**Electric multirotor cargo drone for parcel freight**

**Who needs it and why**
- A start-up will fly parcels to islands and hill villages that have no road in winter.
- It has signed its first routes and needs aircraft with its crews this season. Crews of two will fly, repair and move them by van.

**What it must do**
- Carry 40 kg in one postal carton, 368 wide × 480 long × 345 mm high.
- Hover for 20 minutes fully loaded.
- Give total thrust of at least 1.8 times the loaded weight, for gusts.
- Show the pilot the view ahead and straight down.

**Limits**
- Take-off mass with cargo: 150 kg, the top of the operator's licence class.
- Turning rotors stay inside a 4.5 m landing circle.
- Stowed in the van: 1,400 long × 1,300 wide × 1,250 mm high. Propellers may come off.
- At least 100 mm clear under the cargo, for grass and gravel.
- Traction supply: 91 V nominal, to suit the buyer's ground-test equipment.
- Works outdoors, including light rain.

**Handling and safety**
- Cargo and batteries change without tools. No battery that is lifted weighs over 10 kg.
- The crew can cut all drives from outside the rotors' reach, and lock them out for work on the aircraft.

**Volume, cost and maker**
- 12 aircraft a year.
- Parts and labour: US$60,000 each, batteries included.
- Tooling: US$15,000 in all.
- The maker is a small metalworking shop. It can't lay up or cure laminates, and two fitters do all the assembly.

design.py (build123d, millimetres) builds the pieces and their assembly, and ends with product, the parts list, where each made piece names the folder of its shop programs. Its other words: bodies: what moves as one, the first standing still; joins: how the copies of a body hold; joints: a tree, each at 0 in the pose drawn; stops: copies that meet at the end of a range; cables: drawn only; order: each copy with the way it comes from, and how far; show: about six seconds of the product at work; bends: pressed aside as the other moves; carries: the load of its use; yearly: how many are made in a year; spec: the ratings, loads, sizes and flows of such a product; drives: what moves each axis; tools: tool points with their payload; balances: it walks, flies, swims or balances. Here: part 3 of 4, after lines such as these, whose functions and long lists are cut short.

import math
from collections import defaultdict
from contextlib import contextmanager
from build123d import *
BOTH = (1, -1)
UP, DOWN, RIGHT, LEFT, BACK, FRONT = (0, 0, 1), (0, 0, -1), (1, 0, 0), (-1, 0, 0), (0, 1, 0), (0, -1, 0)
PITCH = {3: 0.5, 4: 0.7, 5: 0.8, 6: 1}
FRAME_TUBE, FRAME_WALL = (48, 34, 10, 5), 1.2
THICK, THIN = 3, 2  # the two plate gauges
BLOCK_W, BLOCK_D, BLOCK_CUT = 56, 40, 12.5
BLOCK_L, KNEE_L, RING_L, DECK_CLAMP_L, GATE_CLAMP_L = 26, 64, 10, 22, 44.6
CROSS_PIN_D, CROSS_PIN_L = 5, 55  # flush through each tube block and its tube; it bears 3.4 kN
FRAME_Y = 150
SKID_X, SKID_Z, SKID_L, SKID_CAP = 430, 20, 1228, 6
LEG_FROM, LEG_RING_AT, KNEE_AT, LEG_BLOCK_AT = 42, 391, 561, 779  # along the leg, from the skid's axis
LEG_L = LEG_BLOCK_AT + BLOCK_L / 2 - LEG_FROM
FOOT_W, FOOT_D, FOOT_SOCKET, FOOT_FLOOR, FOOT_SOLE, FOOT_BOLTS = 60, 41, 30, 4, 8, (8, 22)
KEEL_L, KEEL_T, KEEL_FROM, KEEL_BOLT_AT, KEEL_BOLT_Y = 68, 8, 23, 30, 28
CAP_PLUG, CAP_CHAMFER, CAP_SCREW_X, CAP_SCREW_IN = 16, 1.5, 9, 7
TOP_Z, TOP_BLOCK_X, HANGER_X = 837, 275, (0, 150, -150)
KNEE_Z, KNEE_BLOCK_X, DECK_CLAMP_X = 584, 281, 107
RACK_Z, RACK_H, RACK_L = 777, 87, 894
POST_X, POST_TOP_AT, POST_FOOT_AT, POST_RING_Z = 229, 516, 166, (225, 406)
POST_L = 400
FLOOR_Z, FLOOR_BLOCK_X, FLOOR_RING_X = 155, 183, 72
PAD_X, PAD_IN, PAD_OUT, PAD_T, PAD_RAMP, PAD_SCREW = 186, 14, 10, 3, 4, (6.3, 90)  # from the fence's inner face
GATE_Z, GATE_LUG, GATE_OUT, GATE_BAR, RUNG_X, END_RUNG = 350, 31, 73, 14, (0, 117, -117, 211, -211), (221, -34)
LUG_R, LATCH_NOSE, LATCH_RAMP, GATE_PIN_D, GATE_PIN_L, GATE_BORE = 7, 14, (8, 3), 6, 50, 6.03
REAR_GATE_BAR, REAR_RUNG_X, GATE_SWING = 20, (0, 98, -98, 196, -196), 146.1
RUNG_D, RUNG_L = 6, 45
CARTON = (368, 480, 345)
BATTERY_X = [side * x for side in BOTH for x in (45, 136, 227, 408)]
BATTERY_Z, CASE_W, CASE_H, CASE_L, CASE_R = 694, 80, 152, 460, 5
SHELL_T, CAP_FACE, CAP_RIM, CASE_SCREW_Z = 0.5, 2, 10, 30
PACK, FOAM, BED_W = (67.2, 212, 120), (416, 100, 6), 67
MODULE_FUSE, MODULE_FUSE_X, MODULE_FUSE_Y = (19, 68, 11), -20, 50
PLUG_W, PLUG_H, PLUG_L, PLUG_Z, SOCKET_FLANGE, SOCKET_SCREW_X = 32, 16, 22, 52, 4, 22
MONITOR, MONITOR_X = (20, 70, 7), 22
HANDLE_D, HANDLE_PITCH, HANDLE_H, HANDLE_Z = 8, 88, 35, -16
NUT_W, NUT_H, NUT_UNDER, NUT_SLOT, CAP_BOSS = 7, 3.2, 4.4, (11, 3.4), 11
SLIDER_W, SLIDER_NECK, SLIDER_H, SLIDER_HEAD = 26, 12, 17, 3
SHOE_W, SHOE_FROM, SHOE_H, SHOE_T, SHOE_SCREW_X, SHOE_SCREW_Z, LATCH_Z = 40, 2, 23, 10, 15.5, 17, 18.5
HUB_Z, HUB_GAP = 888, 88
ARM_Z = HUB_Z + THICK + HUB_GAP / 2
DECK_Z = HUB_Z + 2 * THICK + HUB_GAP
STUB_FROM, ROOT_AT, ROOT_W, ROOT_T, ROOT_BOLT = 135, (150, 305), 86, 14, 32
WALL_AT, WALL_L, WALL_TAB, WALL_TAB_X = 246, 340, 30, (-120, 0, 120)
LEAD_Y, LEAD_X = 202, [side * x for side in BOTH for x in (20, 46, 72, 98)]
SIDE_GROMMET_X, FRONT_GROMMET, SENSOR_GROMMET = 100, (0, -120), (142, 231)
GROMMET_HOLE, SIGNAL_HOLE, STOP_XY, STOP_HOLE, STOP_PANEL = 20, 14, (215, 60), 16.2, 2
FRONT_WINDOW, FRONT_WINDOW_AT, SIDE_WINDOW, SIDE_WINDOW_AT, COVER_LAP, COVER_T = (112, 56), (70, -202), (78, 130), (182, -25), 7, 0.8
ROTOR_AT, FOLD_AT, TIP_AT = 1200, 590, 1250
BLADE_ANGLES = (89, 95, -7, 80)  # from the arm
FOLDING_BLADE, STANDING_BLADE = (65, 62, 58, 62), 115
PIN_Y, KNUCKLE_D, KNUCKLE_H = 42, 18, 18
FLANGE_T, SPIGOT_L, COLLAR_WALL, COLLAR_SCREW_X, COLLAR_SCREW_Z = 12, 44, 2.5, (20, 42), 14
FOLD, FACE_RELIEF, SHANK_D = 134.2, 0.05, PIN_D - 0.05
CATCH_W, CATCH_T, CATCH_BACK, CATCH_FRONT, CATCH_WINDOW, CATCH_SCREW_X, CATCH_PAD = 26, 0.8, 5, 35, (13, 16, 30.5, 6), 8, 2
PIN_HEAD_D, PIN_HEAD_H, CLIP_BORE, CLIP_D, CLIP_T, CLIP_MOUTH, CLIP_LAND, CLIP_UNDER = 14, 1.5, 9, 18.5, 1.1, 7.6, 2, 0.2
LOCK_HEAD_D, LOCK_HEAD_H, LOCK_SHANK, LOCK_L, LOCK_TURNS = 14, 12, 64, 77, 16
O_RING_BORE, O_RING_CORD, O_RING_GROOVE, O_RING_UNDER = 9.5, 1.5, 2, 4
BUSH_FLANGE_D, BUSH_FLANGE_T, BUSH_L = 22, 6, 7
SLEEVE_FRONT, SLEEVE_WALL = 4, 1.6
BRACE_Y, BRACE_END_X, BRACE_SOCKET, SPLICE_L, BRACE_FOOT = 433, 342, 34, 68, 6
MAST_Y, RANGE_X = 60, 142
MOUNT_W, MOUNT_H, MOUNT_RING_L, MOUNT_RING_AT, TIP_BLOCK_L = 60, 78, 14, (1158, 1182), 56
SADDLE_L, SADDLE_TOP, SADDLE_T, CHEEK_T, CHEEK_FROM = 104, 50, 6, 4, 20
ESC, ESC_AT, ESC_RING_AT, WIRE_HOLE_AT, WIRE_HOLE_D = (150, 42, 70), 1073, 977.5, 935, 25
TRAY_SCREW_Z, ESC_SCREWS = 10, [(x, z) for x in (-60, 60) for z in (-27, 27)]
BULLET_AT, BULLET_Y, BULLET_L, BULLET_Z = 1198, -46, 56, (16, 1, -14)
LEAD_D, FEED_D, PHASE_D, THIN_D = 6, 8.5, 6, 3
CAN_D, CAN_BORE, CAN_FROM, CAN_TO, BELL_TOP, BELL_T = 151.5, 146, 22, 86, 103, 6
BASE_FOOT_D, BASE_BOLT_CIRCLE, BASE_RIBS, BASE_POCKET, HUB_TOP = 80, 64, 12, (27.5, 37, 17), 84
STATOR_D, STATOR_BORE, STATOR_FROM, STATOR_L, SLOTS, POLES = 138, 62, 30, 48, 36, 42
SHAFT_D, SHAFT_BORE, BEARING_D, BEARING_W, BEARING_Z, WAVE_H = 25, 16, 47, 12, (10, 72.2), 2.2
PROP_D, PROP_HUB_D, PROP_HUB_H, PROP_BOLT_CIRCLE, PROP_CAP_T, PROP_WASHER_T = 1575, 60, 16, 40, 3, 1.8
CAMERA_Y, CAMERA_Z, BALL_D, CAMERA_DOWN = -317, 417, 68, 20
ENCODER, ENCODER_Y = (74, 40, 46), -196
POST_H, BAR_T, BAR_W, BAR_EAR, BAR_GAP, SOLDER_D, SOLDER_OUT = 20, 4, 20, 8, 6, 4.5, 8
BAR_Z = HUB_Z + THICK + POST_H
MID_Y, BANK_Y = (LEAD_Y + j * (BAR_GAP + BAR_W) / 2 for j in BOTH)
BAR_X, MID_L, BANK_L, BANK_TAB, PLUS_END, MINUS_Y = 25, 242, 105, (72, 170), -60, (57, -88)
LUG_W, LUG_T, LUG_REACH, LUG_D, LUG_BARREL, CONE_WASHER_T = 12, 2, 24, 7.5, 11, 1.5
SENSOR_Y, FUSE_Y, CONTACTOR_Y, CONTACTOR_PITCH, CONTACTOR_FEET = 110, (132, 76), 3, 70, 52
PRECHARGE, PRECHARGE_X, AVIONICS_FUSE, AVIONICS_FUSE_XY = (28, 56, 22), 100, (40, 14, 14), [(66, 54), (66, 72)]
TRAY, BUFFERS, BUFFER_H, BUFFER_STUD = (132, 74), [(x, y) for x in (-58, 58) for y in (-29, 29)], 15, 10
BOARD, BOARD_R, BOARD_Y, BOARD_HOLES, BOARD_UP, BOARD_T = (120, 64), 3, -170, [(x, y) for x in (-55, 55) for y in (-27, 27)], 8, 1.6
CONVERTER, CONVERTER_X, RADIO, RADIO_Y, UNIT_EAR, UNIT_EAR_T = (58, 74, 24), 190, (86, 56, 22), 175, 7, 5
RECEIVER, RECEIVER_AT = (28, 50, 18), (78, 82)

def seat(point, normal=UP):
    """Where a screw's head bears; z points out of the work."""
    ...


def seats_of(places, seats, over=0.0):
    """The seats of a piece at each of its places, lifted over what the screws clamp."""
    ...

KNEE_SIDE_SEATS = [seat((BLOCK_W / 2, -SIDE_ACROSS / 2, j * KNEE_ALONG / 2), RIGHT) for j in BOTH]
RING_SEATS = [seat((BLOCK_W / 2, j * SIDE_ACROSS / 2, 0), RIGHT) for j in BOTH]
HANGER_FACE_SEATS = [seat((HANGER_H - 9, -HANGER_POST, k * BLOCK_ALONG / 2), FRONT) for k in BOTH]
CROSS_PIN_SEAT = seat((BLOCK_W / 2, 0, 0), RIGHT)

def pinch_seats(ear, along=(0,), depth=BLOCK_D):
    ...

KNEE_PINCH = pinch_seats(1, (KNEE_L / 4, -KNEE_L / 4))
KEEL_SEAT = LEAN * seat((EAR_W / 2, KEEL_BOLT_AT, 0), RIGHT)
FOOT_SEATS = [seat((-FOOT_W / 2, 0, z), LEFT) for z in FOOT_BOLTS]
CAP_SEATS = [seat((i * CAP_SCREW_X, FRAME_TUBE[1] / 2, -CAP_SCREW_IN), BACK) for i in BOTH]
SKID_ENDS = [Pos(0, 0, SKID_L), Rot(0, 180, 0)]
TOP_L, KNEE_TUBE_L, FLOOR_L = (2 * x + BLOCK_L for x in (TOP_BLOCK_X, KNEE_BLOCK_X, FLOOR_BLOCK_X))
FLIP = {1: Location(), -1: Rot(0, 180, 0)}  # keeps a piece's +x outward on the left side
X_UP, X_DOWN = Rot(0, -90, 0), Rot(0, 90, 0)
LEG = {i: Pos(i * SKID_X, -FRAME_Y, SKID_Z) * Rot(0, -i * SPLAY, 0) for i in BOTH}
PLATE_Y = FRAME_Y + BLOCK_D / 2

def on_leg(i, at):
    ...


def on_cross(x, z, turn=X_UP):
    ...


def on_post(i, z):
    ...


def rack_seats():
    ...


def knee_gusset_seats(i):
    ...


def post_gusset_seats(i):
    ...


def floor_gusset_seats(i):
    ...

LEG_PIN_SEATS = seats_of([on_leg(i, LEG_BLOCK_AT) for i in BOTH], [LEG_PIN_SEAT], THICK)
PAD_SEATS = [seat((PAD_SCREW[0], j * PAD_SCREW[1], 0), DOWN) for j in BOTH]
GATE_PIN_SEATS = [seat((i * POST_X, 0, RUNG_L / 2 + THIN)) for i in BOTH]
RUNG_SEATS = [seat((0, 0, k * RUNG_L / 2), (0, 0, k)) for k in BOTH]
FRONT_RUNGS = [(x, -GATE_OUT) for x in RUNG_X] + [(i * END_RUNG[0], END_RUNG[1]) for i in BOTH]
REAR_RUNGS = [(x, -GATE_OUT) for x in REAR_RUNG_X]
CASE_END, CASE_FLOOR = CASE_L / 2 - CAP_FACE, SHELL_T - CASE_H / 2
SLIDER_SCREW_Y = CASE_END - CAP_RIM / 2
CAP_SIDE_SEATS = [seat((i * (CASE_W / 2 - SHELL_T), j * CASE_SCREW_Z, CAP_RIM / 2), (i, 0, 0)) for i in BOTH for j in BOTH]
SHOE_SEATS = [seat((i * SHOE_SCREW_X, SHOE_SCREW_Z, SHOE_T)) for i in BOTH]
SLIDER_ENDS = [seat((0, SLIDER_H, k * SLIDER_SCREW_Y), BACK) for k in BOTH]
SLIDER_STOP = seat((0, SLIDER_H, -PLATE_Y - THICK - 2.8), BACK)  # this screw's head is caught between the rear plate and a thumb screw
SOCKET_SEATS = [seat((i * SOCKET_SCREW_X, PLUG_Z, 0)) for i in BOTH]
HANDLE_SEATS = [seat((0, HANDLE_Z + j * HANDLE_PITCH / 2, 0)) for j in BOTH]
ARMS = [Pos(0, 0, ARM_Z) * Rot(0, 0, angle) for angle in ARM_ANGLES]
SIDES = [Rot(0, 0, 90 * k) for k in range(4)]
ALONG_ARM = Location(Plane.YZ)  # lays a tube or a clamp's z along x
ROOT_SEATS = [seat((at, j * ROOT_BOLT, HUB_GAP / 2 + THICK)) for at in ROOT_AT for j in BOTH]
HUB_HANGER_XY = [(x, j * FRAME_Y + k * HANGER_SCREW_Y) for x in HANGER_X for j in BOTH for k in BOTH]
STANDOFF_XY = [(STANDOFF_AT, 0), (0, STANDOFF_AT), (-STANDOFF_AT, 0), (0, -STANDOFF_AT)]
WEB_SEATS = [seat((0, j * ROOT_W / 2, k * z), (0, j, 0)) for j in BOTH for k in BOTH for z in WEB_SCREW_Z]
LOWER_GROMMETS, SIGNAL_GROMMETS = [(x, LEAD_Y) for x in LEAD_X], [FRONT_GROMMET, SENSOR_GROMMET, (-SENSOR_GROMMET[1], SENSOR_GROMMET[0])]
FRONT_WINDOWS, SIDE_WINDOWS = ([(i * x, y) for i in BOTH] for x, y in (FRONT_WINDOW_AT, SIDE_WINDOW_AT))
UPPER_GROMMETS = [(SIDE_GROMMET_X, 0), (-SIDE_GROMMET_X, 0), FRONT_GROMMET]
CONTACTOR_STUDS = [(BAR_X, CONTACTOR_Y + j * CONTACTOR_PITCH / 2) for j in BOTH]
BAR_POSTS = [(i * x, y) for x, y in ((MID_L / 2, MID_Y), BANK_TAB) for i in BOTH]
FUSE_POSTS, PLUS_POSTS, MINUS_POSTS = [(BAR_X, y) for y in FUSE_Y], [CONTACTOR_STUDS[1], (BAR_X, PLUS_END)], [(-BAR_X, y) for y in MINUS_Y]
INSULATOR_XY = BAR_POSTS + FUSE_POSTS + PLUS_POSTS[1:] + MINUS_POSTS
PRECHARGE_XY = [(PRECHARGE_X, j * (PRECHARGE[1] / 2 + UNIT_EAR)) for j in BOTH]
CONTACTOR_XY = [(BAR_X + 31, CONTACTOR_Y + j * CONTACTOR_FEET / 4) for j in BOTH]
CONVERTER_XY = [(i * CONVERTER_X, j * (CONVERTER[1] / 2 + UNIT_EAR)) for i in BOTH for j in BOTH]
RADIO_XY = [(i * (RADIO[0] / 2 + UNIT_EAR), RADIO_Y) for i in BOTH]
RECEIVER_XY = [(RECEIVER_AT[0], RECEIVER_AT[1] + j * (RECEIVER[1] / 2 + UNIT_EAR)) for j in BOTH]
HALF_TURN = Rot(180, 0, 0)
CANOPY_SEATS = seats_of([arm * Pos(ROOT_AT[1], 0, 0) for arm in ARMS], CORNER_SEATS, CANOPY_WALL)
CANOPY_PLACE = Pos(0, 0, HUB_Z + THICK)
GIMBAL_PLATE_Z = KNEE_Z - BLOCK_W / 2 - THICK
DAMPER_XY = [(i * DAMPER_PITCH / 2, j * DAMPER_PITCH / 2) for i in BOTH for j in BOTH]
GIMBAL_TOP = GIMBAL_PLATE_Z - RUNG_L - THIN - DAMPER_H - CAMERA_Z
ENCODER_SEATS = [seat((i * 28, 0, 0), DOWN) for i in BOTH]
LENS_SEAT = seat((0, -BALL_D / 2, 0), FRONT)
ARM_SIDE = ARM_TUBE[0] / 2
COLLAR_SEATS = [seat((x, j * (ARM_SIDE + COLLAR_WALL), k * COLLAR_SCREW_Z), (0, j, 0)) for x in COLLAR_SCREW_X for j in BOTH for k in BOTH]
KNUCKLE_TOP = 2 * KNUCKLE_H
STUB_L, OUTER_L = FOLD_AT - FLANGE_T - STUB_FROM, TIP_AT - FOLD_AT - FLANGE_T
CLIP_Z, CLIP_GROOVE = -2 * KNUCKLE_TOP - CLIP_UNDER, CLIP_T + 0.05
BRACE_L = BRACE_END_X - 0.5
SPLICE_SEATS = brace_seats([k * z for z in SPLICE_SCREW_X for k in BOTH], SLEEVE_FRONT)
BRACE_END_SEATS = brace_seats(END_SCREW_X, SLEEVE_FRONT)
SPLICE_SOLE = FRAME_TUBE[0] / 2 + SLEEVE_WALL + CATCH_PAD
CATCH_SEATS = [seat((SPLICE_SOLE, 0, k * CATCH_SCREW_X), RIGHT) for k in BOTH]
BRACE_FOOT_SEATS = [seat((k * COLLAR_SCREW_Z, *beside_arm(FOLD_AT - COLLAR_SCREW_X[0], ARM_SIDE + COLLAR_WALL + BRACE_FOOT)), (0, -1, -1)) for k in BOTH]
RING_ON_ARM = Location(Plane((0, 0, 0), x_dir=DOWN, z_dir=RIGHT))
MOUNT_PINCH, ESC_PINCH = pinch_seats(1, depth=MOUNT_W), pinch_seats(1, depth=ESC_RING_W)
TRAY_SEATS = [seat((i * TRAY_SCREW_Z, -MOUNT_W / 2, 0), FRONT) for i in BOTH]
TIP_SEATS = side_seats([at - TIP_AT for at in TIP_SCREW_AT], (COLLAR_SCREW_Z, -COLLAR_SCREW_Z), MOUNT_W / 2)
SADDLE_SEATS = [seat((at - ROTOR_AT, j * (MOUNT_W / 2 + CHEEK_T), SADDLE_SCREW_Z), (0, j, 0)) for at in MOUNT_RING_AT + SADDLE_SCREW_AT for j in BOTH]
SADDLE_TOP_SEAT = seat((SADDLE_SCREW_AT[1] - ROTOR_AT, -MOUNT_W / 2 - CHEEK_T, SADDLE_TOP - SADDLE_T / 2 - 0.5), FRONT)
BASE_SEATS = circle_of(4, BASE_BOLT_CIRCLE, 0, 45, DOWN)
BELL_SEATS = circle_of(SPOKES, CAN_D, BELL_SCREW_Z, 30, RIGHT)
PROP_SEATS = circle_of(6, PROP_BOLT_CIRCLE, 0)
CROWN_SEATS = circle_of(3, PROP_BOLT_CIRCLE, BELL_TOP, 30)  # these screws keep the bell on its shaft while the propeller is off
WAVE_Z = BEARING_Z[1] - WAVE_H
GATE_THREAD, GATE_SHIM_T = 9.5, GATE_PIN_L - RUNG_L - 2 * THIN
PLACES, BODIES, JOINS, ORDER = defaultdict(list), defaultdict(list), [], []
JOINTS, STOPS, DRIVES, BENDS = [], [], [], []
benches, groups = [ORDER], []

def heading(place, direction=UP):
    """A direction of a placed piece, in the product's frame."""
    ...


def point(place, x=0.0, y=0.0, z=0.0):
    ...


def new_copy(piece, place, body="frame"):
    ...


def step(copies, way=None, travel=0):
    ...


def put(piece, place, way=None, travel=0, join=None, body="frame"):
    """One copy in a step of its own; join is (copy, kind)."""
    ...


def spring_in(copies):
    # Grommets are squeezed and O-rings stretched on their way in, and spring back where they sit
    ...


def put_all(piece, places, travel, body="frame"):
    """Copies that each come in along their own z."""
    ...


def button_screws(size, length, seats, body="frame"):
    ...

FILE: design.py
def cap_screws(size, length, seats, body="frame"):
    return put_all(f"Cap screw M{size}x{length}", seats, length + 2, body)


def lock_nuts(size, seats, grip, body="frame"):
    """Nuts on the far side of what the screws at these seats clamp."""
    return put_all(f"Lock nut M{size}", [s * Pos(0, 0, -grip) * HALF_TURN for s in seats], 2 * size + 2, body)


def busbar_screws(length, seats):
    """Each on a conical spring washer, which keeps up its force when the copper settles."""
    put_all("Cone washer", seats, 40)
    button_screws(6, length, [s * Pos(0, 0, CONE_WASHER_T) for s in seats])


@contextmanager
def group(name, way, travel):
    """What is put inside is built aside, and then comes in as one."""
    groups.append(name)
    name = f"{name} {groups.count(name)}"
    benches.append([])
    yield
    steps = benches.pop()
    benches[-1].append({"group": name, "steps": steps})
    step(["@" + name], way, travel)


def joint(name, kind, on, place, axis, **more):
    JOINTS.append({"name": name, "type": kind, "on": on, "moves": name, "at": point(place), "axis": heading(place, axis), **more})


PINCHES = {"Tube block": pinch_seats(1), "Leg block": pinch_seats(1), "Knee block": KNEE_PINCH, "Hub hanger": pinch_seats(1), "Gate clamp": pinch_seats(1),
           "Hinge clamp": pinch_seats(1), "Latch clamp": pinch_seats(1), "Cage hanger": pinch_seats(-1), "Tube ring": pinch_seats(-1), "Deck clamp": pinch_seats(-1),
           "Mount ring": MOUNT_PINCH, "Controller ring": ESC_PINCH}


def thread_on(tube_copy, place, length, clamps, body="frame"):
    """Slides clamps, as (piece, place), on over the tube's far end, pins the tube blocks, and pinches them all."""
    along = lambda clamp: (place.inverse() * clamp[1]).position.Z
    names = []
    for clamp in sorted(clamps, key=along):
        names.append(put(*clamp, heading(place), length - along(clamp) + KNEE_L / 2 + 2, (tube_copy, "clamp"), body))
        if clamp[0] == "Tube block":
            pin = clamp[1] * CROSS_PIN_SEAT * Pos(0, 0, (CROSS_PIN_L - BLOCK_W) / 2)
            put("Cross pin", pin, heading(pin), BLOCK_W + 2, (names[-1], "press"), body)
        if clamp[0] == "Hub hanger":
            button_screws(3, 6, seats_of([clamp[1]], HANGER_FACE_SEATS))
        cap_screws(4, 16, seats_of([clamp[1]], PINCHES[clamp[0]]), body)
    return names


def cross_tube(piece, side, length, z, clamps, way):
    with group(piece.lower(), way, 70):
        place = side * on_cross(length / 2, z)
        thread_on(put(piece, place), place, length, [(name, side * at) for name, at in clamps])


def upright(i, x, z):
    """A plate on the front of the frame; the left one is turned over."""
    return Pos(i * x, -PLATE_Y - THICK / 2, z) * Rot(0, 0, 90 - 90 * i) * Rot(90, 0, 0) * Pos(0, 0, -THICK / 2)


def sideways(i, origin):
    return Location(Plane(origin, x_dir=(0, i, 0), z_dir=(i, 0, 0)))


FRONT_SIDE, REAR_SIDE = SIDES[0], SIDES[2]
FLOOR_TOP = FLOOR_Z + BLOCK_W / 2 + THIN
FLOOR_RINGS = [on_cross(i * FLOOR_RING_X, FLOOR_Z) for i in BOTH]
POST_RINGS = [on_post(i, z) * HALF_TURN for i in BOTH for z in POST_RING_Z]
DECK_CLAMPS = [on_cross(i * DECK_CLAMP_X, KNEE_Z, X_DOWN) for i in BOTH]
legs = []


def build_cage_end(side):
    outward, inward = heading(side, FRONT), heading(side, BACK)
    cross_tube("Floor tube", side, FLOOR_L, FLOOR_Z, [("Tube block", on_cross(i * FLOOR_BLOCK_X, FLOOR_Z)) for i in BOTH] + [("Tube ring", at) for at in FLOOR_RINGS], None)
    for i, rings in zip(BOTH, (POST_RINGS[:2], POST_RINGS[2:])):
        put("Floor gusset", side * upright(i, POST_X, FLOOR_Z), outward, 20)
        with group("post", inward, 70):
            place = side * Pos(i * POST_X, -FRAME_Y, POST_FOOT_AT - BLOCK_L / 2)
            clamps = [("Tube block", on_post(i, z)) for z in (POST_FOOT_AT, POST_TOP_AT)] + [("Tube ring", at) for at in rings]
            clamps += [("Gate clamp" if side is FRONT_SIDE else "Hinge clamp" if i > 0 else "Latch clamp", on_cross(i * POST_X, GATE_Z + (RUNG_L - GATE_CLAMP_L) / 2, Location()))]
            thread_on(put("Post", place), place, POST_L, [(name, side * at) for name, at in clamps])
        button_screws(4, 8, seats_of([side], floor_gusset_seats(i)))
        put("Post gusset", side * upright(i, POST_X, POST_TOP_AT), outward, 20)
        button_screws(4, 8, seats_of([side], post_gusset_seats(i)[2:]))


def build_cage():
    build_cage_end(FRONT_SIDE)
    put("Cage floor", Pos(0, 0, FLOOR_TOP - THIN), BACK, 100)
    with group("cage end", BACK, 100):
        build_cage_end(REAR_SIDE)
    both_ends = lambda places: [side * at for side in (FRONT_SIDE, REAR_SIDE) for at in places]
    button_screws(4, 8, seats_of(both_ends(FLOOR_RINGS), RING_SEATS, THIN))
    pads = both_ends([Pos(PAD_X, 0, FLOOR_TOP)])
    put_all("Cargo pad", pads, 20)
    button_screws(3, 6, seats_of(pads, PAD_SEATS, THIN))
    for i in BOTH:
        put("Cage side", sideways(i, (i * (POST_X + BLOCK_W / 2), 0, sum(POST_RING_Z) / 2)), (i, 0, 0), 20)
    button_screws(4, 8, seats_of(both_ends(POST_RINGS), RING_SEATS, THIN))


def build_leg_frame(side):
    outward, inward = heading(side, FRONT), heading(side, BACK)
    put("Front rack plate" if side is FRONT_SIDE else "Rear rack plate", side * upright(1, 0, RACK_Z))
    cross_tube("Top tube", side, TOP_L, TOP_Z, [("Hub hanger", on_cross(x, TOP_Z)) for x in HANGER_X] + [("Tube block", on_cross(i * TOP_BLOCK_X, TOP_Z)) for i in BOTH], inward)
    for i in BOTH:
        with group("leg", inward, 70):
            place = side * LEG[i] * Pos(0, 0, LEG_FROM)
            leg, foot = put("Leg", place), place * Rot(0, 0, 90 + 90 * i)
            legs.append(leg)
            put("Foot", foot, heading(place, DOWN), FOOT_SOCKET + 2, (leg, "glue"))
            cap_screws(4, 60, seats_of([foot], FOOT_SEATS))
            thread_on(leg, place, LEG_L, [(name, side * on_leg(i, at)) for name, at in (("Tube ring", LEG_RING_AT), ("Knee block", KNEE_AT), ("Leg block", LEG_BLOCK_AT))])
    button_screws(4, 8, seats_of([side], rack_seats()))
    button_screws(6, 16, seats_of([side], LEG_PIN_SEATS))
    lock_nuts(6, seats_of([side], LEG_PIN_SEATS), THICK + (BLOCK_D - FRAME_TUBE[1]) / 2 + FRAME_WALL)
    for i in BOTH:
        put("Knee gusset", side * upright(i, KNEE_BLOCK_X, KNEE_Z), outward, 20)
    clamps = [(name, on_cross(i * x, KNEE_Z)) for name, x in (("Tube block", KNEE_BLOCK_X), ("Cage hanger", POST_X)) for i in BOTH]
    cross_tube("Knee tube", side, KNEE_TUBE_L, KNEE_Z, clamps + [("Deck clamp", at) for at in DECK_CLAMPS if side is FRONT_SIDE], inward)
    button_screws(4, 8, seats_of([side], knee_gusset_seats(1) + knee_gusset_seats(-1)))


def build_rails():
    shoes = []
    for x in BATTERY_X:
        with group("rail", DOWN, SHOE_H + 5):
            rail = put("Battery rail", Pos(x, 0, RACK_Z) * Rot(90, 0, 0))
            for side in (FRONT_SIDE, REAR_SIDE):
                shoes.append(Pos(x, 0, RACK_Z) * side * Pos(0, SHOE_T - PLATE_Y, 0) * Rot(90, 0, 0))
                put("Battery shoe", shoes[-1], heading(side, FRONT), SHOE_T + 2, (rail, "glue"))
    button_screws(4, 12, seats_of(shoes, SHOE_SEATS, THICK))

def build_undercarriage():
    for side in (FRONT_SIDE, REAR_SIDE):
        with group("leg frame", UP, 650):
            build_leg_frame(side)
        button_screws(4, 8, seats_of([side], post_gusset_seats(1)[:2] + post_gusset_seats(-1)[:2]))
    build_rails()
    for side, other in ((FRONT_SIDE, REAR_SIDE), (REAR_SIDE, FRONT_SIDE)):
        put("Leg brace", side * LEG[1] * sideways(1, (BLOCK_W / 2, FRAME_Y, LEG_RING_AT)), heading(side * LEG[1], RIGHT), 30)
        for frame, i in ((side, 1), (other, -1)):
            button_screws(4, 8, seats_of([frame * on_leg(i, KNEE_AT)], KNEE_SIDE_SEATS, THIN) + seats_of([frame * on_leg(i, LEG_RING_AT)], RING_SEATS, THIN))
        place = side * Pos(SKID_X, SKID_L / 2, SKID_Z) * Rot(90, 0, 0)
        spots = sorted(SKID_L / 2 + j * FRAME_Y + k * KEEL_BOLT_Y for j in BOTH for k in BOTH)
        with group("skid", heading(side * LEG[1], DOWN), 30):
            skid = put("Skid", place)
            for z in spots:
                put("Skid ring", place * Pos(0, 0, z), heading(place), SKID_L - z + RING_L, (skid, "clamp"))
            put_all("Skid cap", [place * end for end in SKID_ENDS], CAP_PLUG + 2)
            button_screws(3, 8, seats_of([place * end for end in SKID_ENDS], CAP_SEATS))
        cap_screws(4, 25, seats_of([place * Pos(0, 0, z) for z in spots], [KEEL_SEAT], KEEL_T))


def from_below(spots, z):
    return [seat((*p, z), DOWN) for p in spots]


def from_above(spots, z):
    return [seat((*p, z)) for p in spots]


HUB_FLOOR = HUB_Z + THICK
BAR_TOP = BAR_Z + BAR_T
# For each arm its plus and its minus lug, as (post, place in the stack, heading); the upper one crosses over the other bar
LUGS = [[Pos(*post, BAR_TOP + layer * LUG_T) * Rot(0, 0, angle) for post, layer, angle in pair] for pair in (
    ((PLUS_POSTS[1], 1, 180), (MINUS_POSTS[1], 0, 170)), ((PLUS_POSTS[1], 0, -10), (MINUS_POSTS[1], 1, 10)),
    ((PLUS_POSTS[0], 0, 0), (MINUS_POSTS[0], 1, 0)), ((PLUS_POSTS[0], 1, 180), (MINUS_POSTS[0], 0, 170)))]


def build_power_deck():
    deck = put("Lower hub plate", Pos(0, 0, HUB_Z))
    spring_in([new_copy(piece, at) for piece, spots in (("Hub grommet", LOWER_GROMMETS), ("Signal grommet", SIGNAL_GROMMETS)) for at in from_above(spots, HUB_FLOOR)])
    for piece, spots in (("Front cover", FRONT_WINDOWS), ("Side cover", SIDE_WINDOWS)):
        for spot in spots:
            put(piece, Pos(*spot, HUB_Z - COVER_T), DOWN, 10, (deck, "glue"))
    step([new_copy("Cable tie", Pos(x, LEAD_Y, HUB_FLOOR + 2)) for x in LEAD_X], UP, 10)
    put_all("Insulator", from_above(INSULATOR_XY, HUB_FLOOR), 10)
    put("Contactor", Pos(BAR_X, CONTACTOR_Y, HUB_FLOOR), UP, 30)
    button_screws(6, 10, from_below(INSULATOR_XY, HUB_Z))
    button_screws(4, 10, from_below(CONTACTOR_XY, HUB_Z))
    put("Precharge unit", Pos(PRECHARGE_X, 0, HUB_FLOOR), UP, 30)
    button_screws(3, 8, from_above(PRECHARGE_XY, HUB_FLOOR + UNIT_EAR_T))
    for spot in AVIONICS_FUSE_XY:
        put("Avionics fuse", Pos(*spot, HUB_FLOOR), UP, 20, (deck, "glue"))
    with group("minus bar", UP, 60):
        put("Minus bar", Pos(-BAR_X, BANK_Y, BAR_TOP) * Rot(0, 180, 0))
        put("Current sensor", Pos(-BAR_X, SENSOR_Y, HUB_FLOOR), FRONT, SENSOR_Y - MINUS_Y[1] + 20, (deck, "glue"))
    for piece, spot in (("Series bar", (0, MID_Y)), ("Battery bar", (BAR_X, BANK_Y)), ("Link bar", CONTACTOR_STUDS[0]), ("Plus bar", PLUS_POSTS[1])):
        put(piece, Pos(*spot, BAR_Z), UP, 40)
    put("Main fuse", Pos(BAR_X, sum(FUSE_Y) / 2, BAR_TOP), UP, 40)
    busbar_screws(12, from_above(BAR_POSTS + CONTACTOR_STUDS[:1], BAR_TOP))
    busbar_screws(16, from_above(FUSE_POSTS, BAR_TOP + 2))
    button = Pos(*STOP_XY, HUB_Z) * HALF_TURN
    step([new_copy("Stop button", button), new_copy("Stop button head", button, "stop button")], DOWN, 15)
    put("Stop button nut", button * Pos(0, 0, STOP_PANEL - THICK), UP, 10)
    put("Stop button contacts", button, UP, 10)
    joint("stop button", "slide", "frame", button, DOWN, range=[0, 4])


TRAY_Z = DECK_Z + BUFFER_H
BOARD_Z = DECK_Z + BOARD_UP
BOARD_XY = [(x, BOARD_Y + y) for x, y in BOARD_HOLES]


def build_avionics_deck():
    put("Upper hub plate", Pos(0, 0, DECK_Z - THICK))
    spring_in([new_copy("Hub grommet", at) for at in from_above(UPPER_GROMMETS, DECK_Z)])
    put_all("Tray buffer", from_above(BUFFERS, DECK_Z), BUFFER_STUD + 2)
    put_all("Converter", from_above([(i * CONVERTER_X, 0) for i in BOTH], DECK_Z), 20)
    put("Radio", Pos(0, RADIO_Y, DECK_Z), UP, 30)
    put("Stop receiver", Pos(*RECEIVER_AT, DECK_Z), UP, 30)
    put_all("Board standoff", from_above(BOARD_XY, DECK_Z), 10)
    lock_nuts(4, from_above(BUFFERS, DECK_Z), THICK)
    button_screws(3, 8, from_above(CONVERTER_XY + RADIO_XY + RECEIVER_XY, DECK_Z + UNIT_EAR_T))
    button_screws(3, 6, from_below(BOARD_XY, DECK_Z - THICK))
    tray = put("Controller tray", Pos(0, 0, TRAY_Z), UP, 30)
    lock_nuts(4, from_below(BUFFERS, TRAY_Z), THICK)
    put("Flight controller", Pos(0, 0, TRAY_Z + THICK), UP, 30, (tray, "glue"))
    put("Interlock board", Pos(0, BOARD_Y, BOARD_Z), UP, 30)
    button_screws(3, 6, from_above(BOARD_XY, BOARD_Z + BOARD_T))


def build_tube_end(tube_piece, hinge_piece, place, body, frames=()):
    """An arm tube with its collar and its half of the fold; place is the split. frames, as (piece, place), are bonded on first."""
    arm_tube = put(tube_piece, place * Pos(FLANGE_T, 0, 0) * ALONG_ARM, body=body)
    for piece, at in frames:
        put(piece, at, heading(place, LEFT), STUB_L + ROOT_T, (arm_tube, "glue"), body)
    put("Arm collar", place, heading(place, LEFT), SPIGOT_L + 2, (arm_tube, "glue"), body)
    return arm_tube, put(hinge_piece, place, heading(place, LEFT), SPIGOT_L + 2, (arm_tube, "glue"), body)


FOLDS = [arm * Pos(FOLD_AT, 0, 0) for arm in ARMS]
ABOUT_FACE = Rot(0, 0, 180)
inner_hinges, splices, catches = [], [], []


def build_hub():
    with group("power deck", UP, 30):
        build_power_deck()
    button_screws(5, 12, from_above(HUB_HANGER_XY, HUB_FLOOR))
    put_all("Hub standoff", from_above(STANDOFF_XY, ARM_Z), 60)
    button_screws(4, 10, from_below(STANDOFF_XY, HUB_Z))
    for side in SIDES:
        put("Hub wall", side * Pos(0, THIN / 2 - WALL_AT, ARM_Z) * Rot(90, 0, 0), UP, 100)
    for arm, fold in zip(ARMS, FOLDS):
        with group("stub", UP, 100):
            frames = [(piece, arm * Pos(at, 0, 0)) for piece, at in zip(("Root clamp", "Corner clamp"), ROOT_AT)]
            _, hinge = build_tube_end("Arm stub", "Inner hinge", fold * ABOUT_FACE, "frame", frames)
            button_screws(4, 10, seats_of([fold * ABOUT_FACE], COLLAR_SEATS[4:]))
            put("Lock bush", fold * Pos(0, -PIN_Y, -KNUCKLE_TOP), DOWN, BUSH_L + 2, (hinge, "press"))
            put_all("Root web", [arm * Location(Plane((sum(ROOT_AT) / 2, j * ROOT_W / 2, 0), x_dir=RIGHT, z_dir=(0, j, 0))) for j in BOTH], 10)
            button_screws(5, 8, seats_of([arm * Pos(at, 0, 0) for at in ROOT_AT], WEB_SEATS, THIN))
        inner_hinges.append(hinge)
    for lug in sorted((lug for pair in LUGS for lug in pair), key=lambda lug: lug.position.Z):
        put("Feed lug", lug, UP, 80)
    busbar_screws(16, from_above(PLUS_POSTS + MINUS_POSTS, BAR_TOP + 2 * LUG_T))
    with group("avionics deck", UP, 20):
        build_avionics_deck()
    button_screws(4, 10, from_above(STANDOFF_XY, DECK_Z))
    cap_screws(5, 100, seats_of(ARMS, ROOT_SEATS))
    lock_nuts(5, seats_of(ARMS, ROOT_SEATS), DECK_Z - HUB_Z)


SENSORS = {3: ("Satellite antenna", Pos(-MAST_Y, -BRACE_Y, ARM_Z) * X_UP), 2: ("Range finder", Pos(-RANGE_X, -BRACE_Y, ARM_Z) * X_DOWN)}


def build_braces():
    for k, side in enumerate(SIDES):
        halves = [side * Pos(0, -BRACE_Y, ARM_Z) * turn for turn in (X_UP, X_DOWN)]
        with group("brace", UP, 120):
            splices.append(put("Brace splice", halves[1]))
            for half in halves:
                place = half * Pos(0, 0, BRACE_END_X - BRACE_L)
                brace = put("Brace tube", place, heading(half), SPLICE_L / 2 + 2, (splices[-1], "glue"))
                if k in SENSORS and half is halves[0]:
                    piece, ring = SENSORS[k][0], side * SENSORS[k][1]
                    thread_on(brace, place, BRACE_L, [("Tube ring", ring)])
                    put(piece, ring * sideways(1, (BLOCK_W / 2, 0, 0)), heading(ring, RIGHT), 10)
                    button_screws(4, 8, seats_of([ring], RING_SEATS, THIN))
                put("Brace end", half * Pos(0, 0, BRACE_END_X), heading(half), BRACE_SOCKET + 2, (brace, "glue"))
                button_screws(3, 6, seats_of([half * Pos(0, 0, BRACE_END_X)], BRACE_END_SEATS))
            button_screws(3, 6, seats_of(halves[1:], SPLICE_SEATS))
            catches.append(put("Arm catch", side * Pos(0, -BRACE_Y, ARM_Z - SPLICE_SOLE - CATCH_T), DOWN, 10))
            button_screws(3, 4, seats_of(halves[1:], CATCH_SEATS, CATCH_T))
        button_screws(4, 16, seats_of([half * Pos(0, 0, BRACE_END_X) for half in halves], BRACE_FOOT_SEATS))


def build_motor(foot, place, fixed, rotor):
    """place is the foot, turned with the rotor."""
    base = put("Motor base", foot, body=fixed)
    lower, upper = (place * Pos(0, 0, z) for z in BEARING_Z)
    bearing = lambda at: [new_copy("Bearing outer ring", at, fixed), new_copy("Bearing inner ring", at, rotor)]
    lower_rings = bearing(lower)
    step(lower_rings, DOWN, BEARING_Z[0] + BEARING_W + 2)
    put("Wave washer", foot * Pos(0, 0, WAVE_Z), UP, HUB_TOP - WAVE_Z + 2, body=fixed)
    stator = [new_copy(piece, foot * Pos(0, 0, STATOR_FROM), fixed) for piece in ("Stator stack", "Stator windings")]
    step(stator, UP, HUB_TOP - STATOR_FROM + 8)
    with group("rotor", UP, HUB_TOP + 2):
        shaft = put("Motor shaft", place, body=rotor)
        upper_rings = bearing(upper)
        step(upper_rings, DOWN, HUB_TOP + 2)
        put("Bearing spacer", lower * Pos(0, 0, BEARING_W), DOWN, BEARING_Z[1] + 2, body=rotor)
        bell = put("Bell", place, UP, 45, (shaft, "press"), rotor)
        put_all("Crown screw", seats_of([place], CROWN_SEATS), 14, rotor)
        with group("flux ring", DOWN, 90):
            ring = put("Flux ring", place, body=rotor)
            magnets = put("Magnets", place * Pos(0, 0, STATOR_FROM), DOWN, 60, (ring, "glue"), rotor)
        put_all("Bell screw", seats_of([place], BELL_SEATS), 10, rotor)
    put("Shaft nut", lower * HALF_TURN, DOWN, 12, body=rotor)
    # The upper bearing's seat is bonded once the wave washer has set the preload; the lower one is shut in between its shoulder and the nut, should its seat loosen when hot
    JOINS.extend([[lower_rings[0], base, "press"], [stator[0], base, "glue"], [upper_rings[1], shaft, "press"], [upper_rings[0], base, "glue"], [ring, bell, "glue"]])
    joint(rotor, "hinge", fixed, place, UP)
    DRIVES.append({"joint": rotor, "by": [stator[0], magnets], "rated": 39, "peak": 65, "speed": 15600})


CORNERS = ("front left", "front right", "rear right", "rear left")
MOTORS = [arm * Pos(ROTOR_AT, 0, SADDLE_TOP) for arm in ARMS]
ESC_BACK = Pos(ESC_AT, -MOUNT_W / 2 - THIN, 0) * Rot(90, 0, 0)


def build_arm(k):
    arm, fold, body, rotor, lock = ARMS[k], FOLDS[k], *(f"{CORNERS[k]} {part}" for part in ("arm", "rotor", "lock"))
    inward, outward = heading(arm, LEFT), heading(arm, RIGHT)
    with group("arm", outward, 30):
        arm_tube, hinge = build_tube_end("Outer arm", "Outer hinge", fold, body)
        button_screws(4, 10, seats_of([fold], COLLAR_SEATS), body)
        place = fold * Pos(FLANGE_T, 0, 0) * ALONG_ARM
        rings = [("Controller ring", arm * Pos(ESC_RING_AT, 0, 0) * RING_ON_ARM * FLIP[-1])] + [("Mount ring", arm * Pos(at, 0, 0) * RING_ON_ARM) for at in MOUNT_RING_AT]
        ring = thread_on(arm_tube, place, OUTER_L, rings, body)[0]
        tip = arm * Pos(TIP_AT, 0, 0) * ALONG_ARM
        put("Tip block", tip, outward, TIP_BLOCK_L + 2, (arm_tube, "glue"), body)
        button_screws(4, 8, seats_of([tip], TIP_SEATS), body)
        saddle = arm * Pos(ROTOR_AT, 0, 0)
        with group("motor", UP, 30):
            build_motor(MOTORS[k], MOTORS[k] * Rot(0, 0, BLADE_ANGLES[k]), body, rotor)
            put("Motor saddle", saddle, DOWN, 30, body=body)
            button_screws(6, 16, seats_of([MOTORS[k]], BASE_SEATS, SADDLE_T), body)
        button_screws(4, 10, seats_of([saddle], SADDLE_SEATS), body)
        button_screws(3, 4, [saddle * SADDLE_TOP_SEAT], body)
        with group("controller", heading(arm, FRONT), 60):
            put("Speed controller", arm * ESC_BACK, body=body)
            put("Controller plate", arm * ESC_BACK * Pos(0, 0, -THIN), heading(arm, BACK), 10, body=body)
            button_screws(3, 8, seats_of([arm * ESC_BACK], from_below(ESC_SCREWS, -THIN)), body)
        button_screws(3, 6, seats_of([at for _, at in rings[:2]], TRAY_SEATS, THIN), body)
        step([new_copy("Bullet connector", arm * Pos(BULLET_AT, BULLET_Y, z) * ALONG_ARM, body) for z in BULLET_Z], heading(arm, FRONT), 40)
    put("Hinge pin", fold * Pos(0, PIN_Y, KNUCKLE_TOP), UP, LOCK_L + 2)
    put("Hinge clip", fold * Pos(0, PIN_Y, KNUCKLE_TOP + CLIP_Z - CLIP_GROOVE) * Rot(0, 0, -90), heading(arm, BACK), CLIP_D)
    with group("lock pin", UP, LOCK_L + 2):
        put("Lock pin", fold * Pos(0, -PIN_Y, KNUCKLE_TOP), body=lock)
        spring_in([new_copy("Lock O-ring", fold * Pos(0, -PIN_Y, KNUCKLE_TOP - O_RING_UNDER), lock)])
    joint(lock, "screw", "frame", fold * Pos(0, -PIN_Y, 0), UP, pitch=PITCH[5], range=[0, 360 * LOCK_TURNS], comes_out=True)
    after = {lock: 360 * LOCK_TURNS, **{f"{CORNERS[n]} rotor": (FOLDING_BLADE[n] if n == k else STANDING_BLADE) - BLADE_ANGLES[n] for n in (k, (k + 1) % 4)}}
    joint(body, "hinge", "frame", fold * Pos(0, PIN_Y, 0), UP, range=[0, FOLD], after=after, holds_by=[catches[k], ring])
    BENDS.append([catches[k], ring])
    STOPS.extend([{"joint": body, "at": 0, "between": [hinge, inner_hinges[k]]}, {"joint": body, "at": FOLD, "between": [ring, splices[k]]}])


def build_propeller(k):
    body, place = f"{CORNERS[k]} rotor", MOTORS[k] * Pos(0, 0, BELL_TOP) * Rot(0, 0, BLADE_ANGLES[k])
    put(("Anticlockwise propeller", "Clockwise propeller")[k % 2], place, UP, 60, body=body)
    put("Propeller cap", place * Pos(0, 0, PROP_HUB_H), UP, 20, body=body)
    put_all("Propeller washer", seats_of([place], PROP_SEATS, PROP_HUB_H + PROP_CAP_T), 10, body)
    cap_screws(5, 35, seats_of([place], PROP_SEATS, PROP_HUB_H + PROP_CAP_T + PROP_WASHER_T), body)


CAMERA = Pos(0, CAMERA_Y, CAMERA_Z)
DECK = Pos(0, CAMERA_Y, GIMBAL_PLATE_Z)
ENCODER_PLACE = Pos(0, ENCODER_Y, GIMBAL_PLATE_Z + THICK)


def build_camera():
    with group("camera", FRONT, 120):
        put("Gimbal plate", DECK)
        step([new_copy("Video encoder", ENCODER_PLACE), new_copy("Encoder lid", ENCODER_PLACE * Pos(0, 0, ENCODER[2] - 2))], UP, 10)
        button_screws(3, 8, seats_of([ENCODER_PLACE], ENCODER_SEATS, THICK))
        step([new_copy("Rung", DECK * Pos(*p, -RUNG_L / 2)) for p in DAMPER_XY], DOWN, 10)
        button_screws(3, 8, seats_of([DECK], from_above(DAMPER_XY, THICK)))
        put("Damper plate", DECK * Pos(0, 0, -RUNG_L - THIN), DOWN, 10)
        step([new_copy("Camera damper", DECK * Pos(*p, -RUNG_L - THIN)) for p in DAMPER_XY], DOWN, 12)
        ball = CAMERA * Rot(CAMERA_DOWN, 0, 0)
        parts = [new_copy("Gimbal base", CAMERA), new_copy("Gimbal yoke", CAMERA, "camera pan"), new_copy("Gimbal fork", CAMERA, "camera roll"), new_copy("Camera ball", ball, "camera tilt")]
        step(parts + [new_copy("Camera window", ball * LENS_SEAT * Pos(0, 0, -1), "camera tilt")], DOWN, 40)
        button_screws(3, 6, seats_of([CAMERA], from_below(DAMPER_XY, GIMBAL_TOP - THIN)))
    button_screws(4, 8, seats_of(DECK_CLAMPS, RING_SEATS, THICK))
    axes = (("camera pan", "frame", UP, [-150, 150]), ("camera roll", "camera pan", BACK, [-40, 40]), ("camera tilt", "camera roll", RIGHT, [-20 - CAMERA_DOWN, 90 - CAMERA_DOWN]))
    for (name, on, axis, span), *motor in zip(axes, parts, parts[1:]):
        joint(name, "hinge", on, CAMERA, axis, range=span)
        DRIVES.append({"joint": name, "by": motor, "rated": 0.1, "peak": 0.25, "speed": 60})


def cap_place(j):
    return Location(Plane((0, j * CASE_END, 0), x_dir=(j, 0, 0), z_dir=(0, -j, 0)))


def build_battery(x):
    # A module is drawn out to the rear by its handle once its thumb screw and plug are off; it is listed with the frame
    case = Pos(x, 0, BATTERY_Z)
    shell = lambda i: case * Location(Plane((i * CASE_W / 2, 0, 0), x_dir=UP, z_dir=(-i, 0, 0)))
    lining = lambda i: shell(i) * Pos(-12, 0, SHELL_T) * Rot(0, 0, 90)
    socket = case * cap_place(1) * Pos(0, PLUG_Z, -CAP_FACE) * Rot(0, 180, 0)
    slider = case * Pos(0, 0, CASE_H / 2) * Rot(90, 0, 0)
    nut = lambda j: put("Slider nut", case * Pos(0, j * SLIDER_SCREW_Y, CASE_H / 2 - SHELL_T - NUT_UNDER), (0, -j, 0), CAP_RIM + 2)
    with group("battery", BACK, CASE_L + 20):
        first = put("Battery shell", shell(-1))
        foam = put("Pack foam", lining(-1), RIGHT, CASE_W / 2, (first, "glue"))
        put("Pack bed", case * Pos(0, 0, CASE_FLOOR), RIGHT, CASE_W, (first, "glue"))
        packs = [put("Battery pack", case * Pos(0, j * (PACK[1] / 2 + 1), CASE_FLOOR + FOAM[2]), RIGHT, CASE_W, (foam, "glue")) for j in BOTH]
        put("Module fuse", case * Pos(MODULE_FUSE_X, MODULE_FUSE_Y, CASE_FLOOR + FOAM[2] + PACK[2]), RIGHT, CASE_W, (packs[0], "glue"))
        put("Cell monitor", case * Pos(MONITOR_X, 0, CASE_FLOOR + FOAM[2] + PACK[2]), RIGHT, CASE_W, (packs[0], "glue"))
        with group("cap", FRONT, CAP_RIM + 2):
            put("Battery cap", case * cap_place(-1))
            nut(-1)
        with group("plug cap", BACK, 20):
            put("Battery plug cap", case * cap_place(1))
            nut(1)
            put("Battery handle", case * cap_place(1) * Pos(0, HANDLE_Z, -CAP_FACE) * Rot(0, 180, 0), BACK, 20)
            button_screws(4, 10, seats_of([case * cap_place(1)], HANDLE_SEATS))
            put("Battery socket", socket, BACK, 20)
            button_screws(3, 6, seats_of([case * cap_place(1)], SOCKET_SEATS))
        with group("shell", RIGHT, CASE_W / 2 + 2):
            second = put("Battery shell", shell(1))
            put("Pack foam", lining(1), LEFT, CASE_W / 2, (second, "glue"))
        button_screws(3, 8, seats_of([case * cap_place(j) for j in BOTH], CAP_SIDE_SEATS, SHELL_T))
        put("Battery slider", slider, UP, 10)
        put_all("Button screw M4x12", seats_of([slider], SLIDER_ENDS, 2 - SLIDER_H), SLIDER_H + 12)
        cap_screws(3, 6, [slider * SLIDER_STOP])
    put_all("Thumb screw", [seat((x, PLATE_Y + THICK, RACK_Z + LATCH_Z), BACK)], 14)
    put("Battery plug", socket * Pos(0, 0, SOCKET_FLANGE), BACK, 14)


def build_gate(side, piece, spots, body):
    place = side * Pos(0, -FRAME_Y - GATE_LUG, GATE_Z)
    rungs = [place * Pos(*spot, 0) for spot in spots]
    with group("gate", heading(side, FRONT), 100):
        put(piece, place * Pos(0, 0, -RUNG_L / 2 - THIN), body=body)
        put_all("Rung", rungs, 10, body)
        button_screws(3, 8, seats_of(rungs, RUNG_SEATS[1:], THIN), body)
        bar = put(piece, place * Pos(0, 0, RUNG_L / 2), UP, 10, body=body)
        button_screws(3, 8, seats_of(rungs, RUNG_SEATS[:1], THIN), body)
    pins = seats_of([place], GATE_PIN_SEATS)
    if body == "frame":
        cap_screws(6, 60, pins)
        lock_nuts(6, pins, RUNG_L + 2 * THIN)
    else:
        head = pins[0] * Pos(0, 0, GATE_SHIM_T)
        put("Gate shim", pins[0], UP, 10, body=body)
        put("Gate pin", head, UP, GATE_PIN_L + GATE_THREAD + 2, body=body)
        lock_nuts(5, [head], GATE_PIN_L, body)
        put("Latch screw", pins[1], UP, 14, body="gate latch")
        joint("gate latch", "screw", "frame", pins[1], UP, pitch=PITCH[6], range=[0, 360 * LOCK_TURNS], comes_out=True)
        joint(body, "hinge", "frame", pins[0], UP, range=[0, GATE_SWING], after={"gate latch": 360 * LOCK_TURNS})
        STOPS.append({"joint": body, "at": GATE_SWING, "between": [bar, legs[2]]})


build_cage()
build_undercarriage()
build_hub()
build_braces()
for corner in range(4):
    build_arm(corner)
spring_in([new_copy("Arm grommet", arm * seat((WIRE_HOLE_AT, -ARM_SIDE, 0), FRONT), f"{corner} arm") for arm, corner in zip(ARMS, CORNERS)])
build_gate(FRONT_SIDE, "Front gate plate", FRONT_RUNGS, "frame")
build_camera()
put("Canopy", CANOPY_PLACE, UP, 210)
button_screws(3, 6, CANOPY_SEATS)
for bay in BATTERY_X:
    build_battery(bay)
put("Carton", Pos(0, 0, FLOOR_TOP + PAD_T), BACK, CARTON[1] + 20, ("Cargo pad-1", "rests"))
JOINS.append(["Carton-1", "Cargo pad-2", "rests"])
build_gate(REAR_SIDE, "Rear gate plate", REAR_RUNGS, "cargo gate")
for corner in range(4):
    build_propeller(corner)


# Of the cable ties only those that relieve the battery leads are drawn; the others, one each 100 mm of a free run, are left out

CABLES = []
RED, BLACK_LEAD, SIGNAL = "red silicone", "black silicone", "grey plastic"
LEAD_SIDE, UPPER_FROM, FC_TOP = 3.3, DECK_Z - THICK - 2, TRAY_Z + THICK + 8
COIL_R, COIL_PITCH, COIL_TURNS = 16, 95, 3  # 130 of slack in each stub; the fold takes 98
CONDUIT_D, CONDUIT_FROM, CONDUIT_TO = 25, FOLD_AT - 140, FOLD_AT + 60


def via(*spots, place=Location(), body="frame"):
    """Points of a cable, each as (point, direction)."""
    return [[body, point(place, *at), heading(place, tuple(Vector(way).normalized()))] for at, way in spots]


def cable(d, finish, through):
    CABLES.append({"d": d, "finish": finish, "through": through})


def wire_battery(x, hole_x):
    """Two packs and the fuse in series to the socket; from the plug, one lead to the series bar and one to the bank's bar."""
    side, top, z = math.copysign(1, x), BATTERY_Z + CASE_FLOOR + FOAM[2] + PACK[2], BATTERY_Z + PLUG_Z
    inside, outside, link = CASE_L / 2 - 14, CASE_L / 2 + SOCKET_FLANGE + PLUG_L, x + MODULE_FUSE_X
    for j in BOTH:
        end = MODULE_FUSE_Y + j * MODULE_FUSE[1] / 2
        cable(LEAD_D, RED, via(((link, end, top + MODULE_FUSE[2] / 2), (0, j, 0.3)), ((link, end + j * 45, top), (0, j, -0.6))))
        tap_y = j * MONITOR[1] / 2  # each pack's cell taps and thermistor
        cable(THIN_D, SIGNAL, via(((x + MONITOR_X + 5, tap_y, top + 4), (0, j, 0.2)), ((x + MONITOR_X + 5, tap_y + j * 45, top), (0, j, -0.5))))
    cable(THIN_D, SIGNAL, via(((x + MONITOR_X - 6, MONITOR[1] / 2, top + 4), BACK), ((x + 15, 120, top + 8), BACK), ((x + 12, inside, z + 4), BACK)))
    for k, finish, start in ((1, RED, 110), (-1, BLACK_LEAD, -110)):
        cable(LEAD_D, finish, via(((x + 6 * k, start, top), (0, 1, 0.6)), ((x + 6 * k, start + 40, top + 9), BACK), ((x + 6 * k, inside, z + 3), BACK)))
        j, gap = -k * side, abs(x - hole_x)  # j is 1 for the lead to the series bar, which lies behind the other
        y, lane = LEAD_Y + j * LEAD_SIDE, LEAD_Y + abs(hole_x) / 1.5 + 5 * j
        run = [((x + 6 * k, outside, z), BACK), ((x + 6 * k - side * 5, outside + 30, z + 32), (-0.3 * side, 0, 1))]
        if gap > 150:
            run += [((x - side * 55, lane + 12, z + 40 + abs(hole_x) / 2), (-side, -0.3, 0.2)), ((hole_x + side * 45, y + 22 + j, z + 45 + abs(hole_x) / 2), (-side, -0.6, 0.2))]
        else:
            run += [(((x + 3 * hole_x) / 4, y + 22 + 3 * j, HUB_Z - 42), ((hole_x - x) / 100, -0.8, 1))]
        run += [((hole_x, y, HUB_Z - 4), UP), ((hole_x, y, HUB_FLOOR + 6), (0, 0.1 * j, 1)), ((hole_x, LEAD_Y + j * SOLDER_OUT, BAR_Z), (0, 0.35 * j, 1))]
        cable(LEAD_D, finish, via(*run))

def wire_monitors():
    """One CAN bus from plug to plug, and from the last one up to the flight controller."""
    y, z, bays, low = CASE_L / 2 + SOCKET_FLANGE + PLUG_L, BATTERY_Z + PLUG_Z - 4, sorted(BATTERY_X), ARM_Z + 26
    for left, right in zip(bays, bays[1:]):
        cable(THIN_D, SIGNAL, via(((left + 12, y, z), BACK), (((left + right) / 2, y + 34, z - 6), RIGHT), ((right - 12, y, z), FRONT)))
    x, hole = SENSOR_GROMMET[0] - 3.2, SENSOR_GROMMET[1]
    cable(THIN_D, SIGNAL, via(((47, -4, FC_TOP + 4), RIGHT), *through_deck(SIDE_GROMMET_X + 4.6, 0), ((52, 65, low), (-0.2, 1, 0)), ((58, 152, low - 10), (0.7, 1, -0.1)), *through_floor(x, hole),
                              ((x + 50, y + 20, z + 105), (1, 0.4, -0.2)), ((bays[-1] - 40, y + 50, z + 60), (1, 0, -0.4)), ((bays[-1] + 14, y + 34, z + 8), (0.1, -1, -0.6)), ((bays[-1] + 12, y, z), FRONT)))


def along_arm(k, phase, z, lane):
    """From a stub's mouth in a slack coil to the conduit across the fold, and out through the grommet to the controller."""
    arm, body, hand = ARMS[k], f"{CORNERS[k]} arm", (-1) ** k
    coil = []
    for n in range(4 * COIL_TURNS + 1):
        angle, round_way = hand * math.radians(phase + 90 * n), hand * 2 * math.pi * COIL_R * (1 if n else 0.7)
        coil.append(((STUB_FROM + n * COIL_PITCH / 4, COIL_R * math.sin(angle), COIL_R * math.cos(angle)), (COIL_PITCH, round_way * math.cos(angle), -round_way * math.sin(angle))))
    out, esc_y, hole = z / 2, -MOUNT_W / 2 - THIN - ESC[1] / 2, WIRE_HOLE_AT + lane
    coil.append(((CONDUIT_FROM, lane, out), RIGHT))
    beyond = [((CONDUIT_TO, lane, out), RIGHT), ((hole - 42, 12 + lane, out), RIGHT), ((hole - 11, lane / 2 - 6, out), (0.85, -1, 0)), ((hole, 1 - ARM_SIDE, out), (0.45, -1, 0)),
              ((hole + 38, esc_y - 3, z), RIGHT), ((ESC_AT - ESC[0] / 2, esc_y, z), RIGHT)]
    return via(*coil, place=arm) + via(*beyond, place=arm, body=body)


def through_deck(x, y):
    return ((x, y, DECK_Z + 2), DOWN), ((x, y, UPPER_FROM), DOWN)


def through_floor(x, y):
    return ((x, y, HUB_FLOOR + 2), DOWN), ((x, y, HUB_Z - 2), DOWN)


# The ways of each arm's plus and minus feed, between lug and stub
OVER_BAR = BAR_TOP + 15
FEED_WAYS = [([((-35, -60, OVER_BAR + 3), (-1, -0.1, 0.4))], []), ([], [((40, -79, OVER_BAR - 8), RIGHT)]),
             ([((78, -3, OVER_BAR + 2), (0, 1, 0.3)), ((76, 50, OVER_BAR + 17), (0, 1, 0.1))], [((35, 58, OVER_BAR), (1, 0.15, 0))]),
             ([((-30, -24, OVER_BAR + 3), (-1, 0.6, 0.3)), ((-62, 45, OVER_BAR + 19), (-0.4, 1, 0.1))], [])]


def wire_arm(k):
    arm, body = ARMS[k], f"{CORNERS[k]} arm"
    for lug, way, finish, phase, z in zip(LUGS[k], FEED_WAYS[k], (RED, BLACK_LEAD), (0, 180), (9, -9)):
        cable(FEED_D, finish, via(((LUG_REACH, 0, LUG_D / 2), RIGHT), place=lug) + via(*way) + along_arm(k, phase, z, -1))
    i, j = (math.copysign(1, c) for c in heading(arm, RIGHT)[:2])
    cable(THIN_D, SIGNAL, via(((i * 47, j * 8, FC_TOP), (i, 0, 0)), *through_deck(i * (SIDE_GROMMET_X - 2.3), j * 4), ((i * 96, j * 50, ARM_Z + 5), (0, j, -0.2))) + along_arm(k, -90, 0, 5))
    # Corrugated nylon conduit, tied to the feeds at both ends: it keeps them off the metal, bends at 42 round the pin, and is stiff enough to push them back into the stub
    cable(CONDUIT_D, "black plastic", via(((CONDUIT_FROM, 0, 0), RIGHT), place=arm) + via(((CONDUIT_TO, 0, 0), RIGHT), place=arm, body=body))
    for z, y in zip(BULLET_Z, (-7, 0, 7)):
        loop = [((ESC_AT + ESC[0] / 2, BULLET_Y, z), RIGHT), ((BULLET_AT + BULLET_L / 2, BULLET_Y, z), RIGHT), ((TIP_AT + 20, BULLET_Y + 2, z - 4), (1, 0.2, 0)), ((TIP_AT + 56 + y, y - 22, z / 2 + 18), (0, 0.5, 1)),
                ((TIP_AT + 32, y - 3, SADDLE_TOP - 4), (-1, 0.2, 0.35)), ((ROTOR_AT + 58, y, SADDLE_TOP + STATOR_FROM - 6), UP)]
        cable(PHASE_D, BLACK_LEAD, via(*loop, place=arm, body=body))


BOARD_TOP = BOARD_Z + BOARD_T
# Keyed sockets on the interlock board; those that flight depends on latch
SOCKETS = {"left supply": (-42, 23), "stop": (-24.5, 23), "receiver": (-1, 23), "coil": (22.5, 23), "right supply": (41, 23),
           "controller": (-34, -23), "camera": (-8, -23), "precharge": (12, -23), "radio": (30, -23)}


def from_board(name):
    x, y = SOCKETS[name]
    return (x, BOARD_Y + y, BOARD_TOP), UP


def wire_supplies():
    """Each converter has a fuse of its own on the link bar; the right one's also guards the lead to the precharge unit."""
    low, face, z = ARM_Z + 32, CONVERTER_X - CONVERTER[0] / 2, HUB_FLOOR + AVIONICS_FUSE[2] / 2
    to_fuse = {1: [((110, 30, ARM_Z), (0.2, 0.6, -1))], -1: [((-84, 5, low - 14), RIGHT), ((40, 12, low - 8), RIGHT), ((100, 26, ARM_Z - 5), (0.5, 0.6, -1)), ((112, 60, z + 3), (-0.2, 1, -0.2))]}
    for i, name, (x, y) in zip(BOTH, ("right supply", "left supply"), AVIONICS_FUSE_XY):
        inlet, outlet = x - AVIONICS_FUSE[0] / 2, x + AVIONICS_FUSE[0] / 2
        down = lambda j: [((i * face, j * 4, DECK_Z + 16), (-i, 0, 0)), *through_deck(i * (SIDE_GROMMET_X + 2.3), j * 4)]
        cable(THIN_D, RED, via(((BAR_X + 5, min(y, FUSE_Y[1] - 12), BAR_Z), DOWN), ((inlet, y, z), RIGHT)))
        cable(THIN_D, RED, via(*down(1), *to_fuse[i], ((outlet, y + 2, z), LEFT)))
        cable(THIN_D, BLACK_LEAD, via(*down(-1), ((i * 84, -2, low - 14), (-i, 0, 0)), ((-BAR_X + i * 25, 2, low - 11), (-i, 0, 0)), ((-BAR_X + i * 5, 8, BAR_TOP), DOWN)))
        cable(THIN_D, BLACK_LEAD, via(from_board(name), ((i * 72, -120, BOARD_TOP + 30), (i, 1, 0)), ((i * face, -25, DECK_Z + 14), (i, 0.4, 0))))
    x, y = AVIONICS_FUSE_XY[0]
    cable(THIN_D, RED, via(((x + AVIONICS_FUSE[0] / 2, y - 4, z), RIGHT), ((PRECHARGE_X + 9, PRECHARGE[1] / 2, z + 6), FRONT)))
    cable(THIN_D, RED, via(((PRECHARGE_X - PRECHARGE[0] / 2, -20, z), LEFT), ((BAR_X + 22, PLUS_END + 14, z - 1), LEFT), ((BAR_X + 5, PLUS_END + 14, BAR_Z), UP)))


def wire_sensor(k, start, beside, end):
    """Down beside an arm's root, out along its stub, and back along the inside of the brace."""
    side, face = ARM_SIDE + THIN_D / 2, FRAME_TUBE[1] / 2 + THIN_D / 2 - BRACE_Y
    stub = [((292, 56, HUB_Z - ARM_Z - 16), (1, -0.3, 0)), ((380, side, -10), (1, 0, 0.3)), ((505, side, 0), RIGHT)]
    brace = [((-322, face + SLEEVE_WALL, ARM_Z), RIGHT), ((-300, face + SLEEVE_WALL, ARM_Z), RIGHT), ((-beside - 45, face, ARM_Z), RIGHT), *end]
    cable(THIN_D, BLACK_LEAD, via(*start) + via(*through_floor(*SENSOR_GROMMET), place=SIDES[k - 2]) + via(*stub, place=ARMS[k]) + via(*brace, place=SIDES[k]))
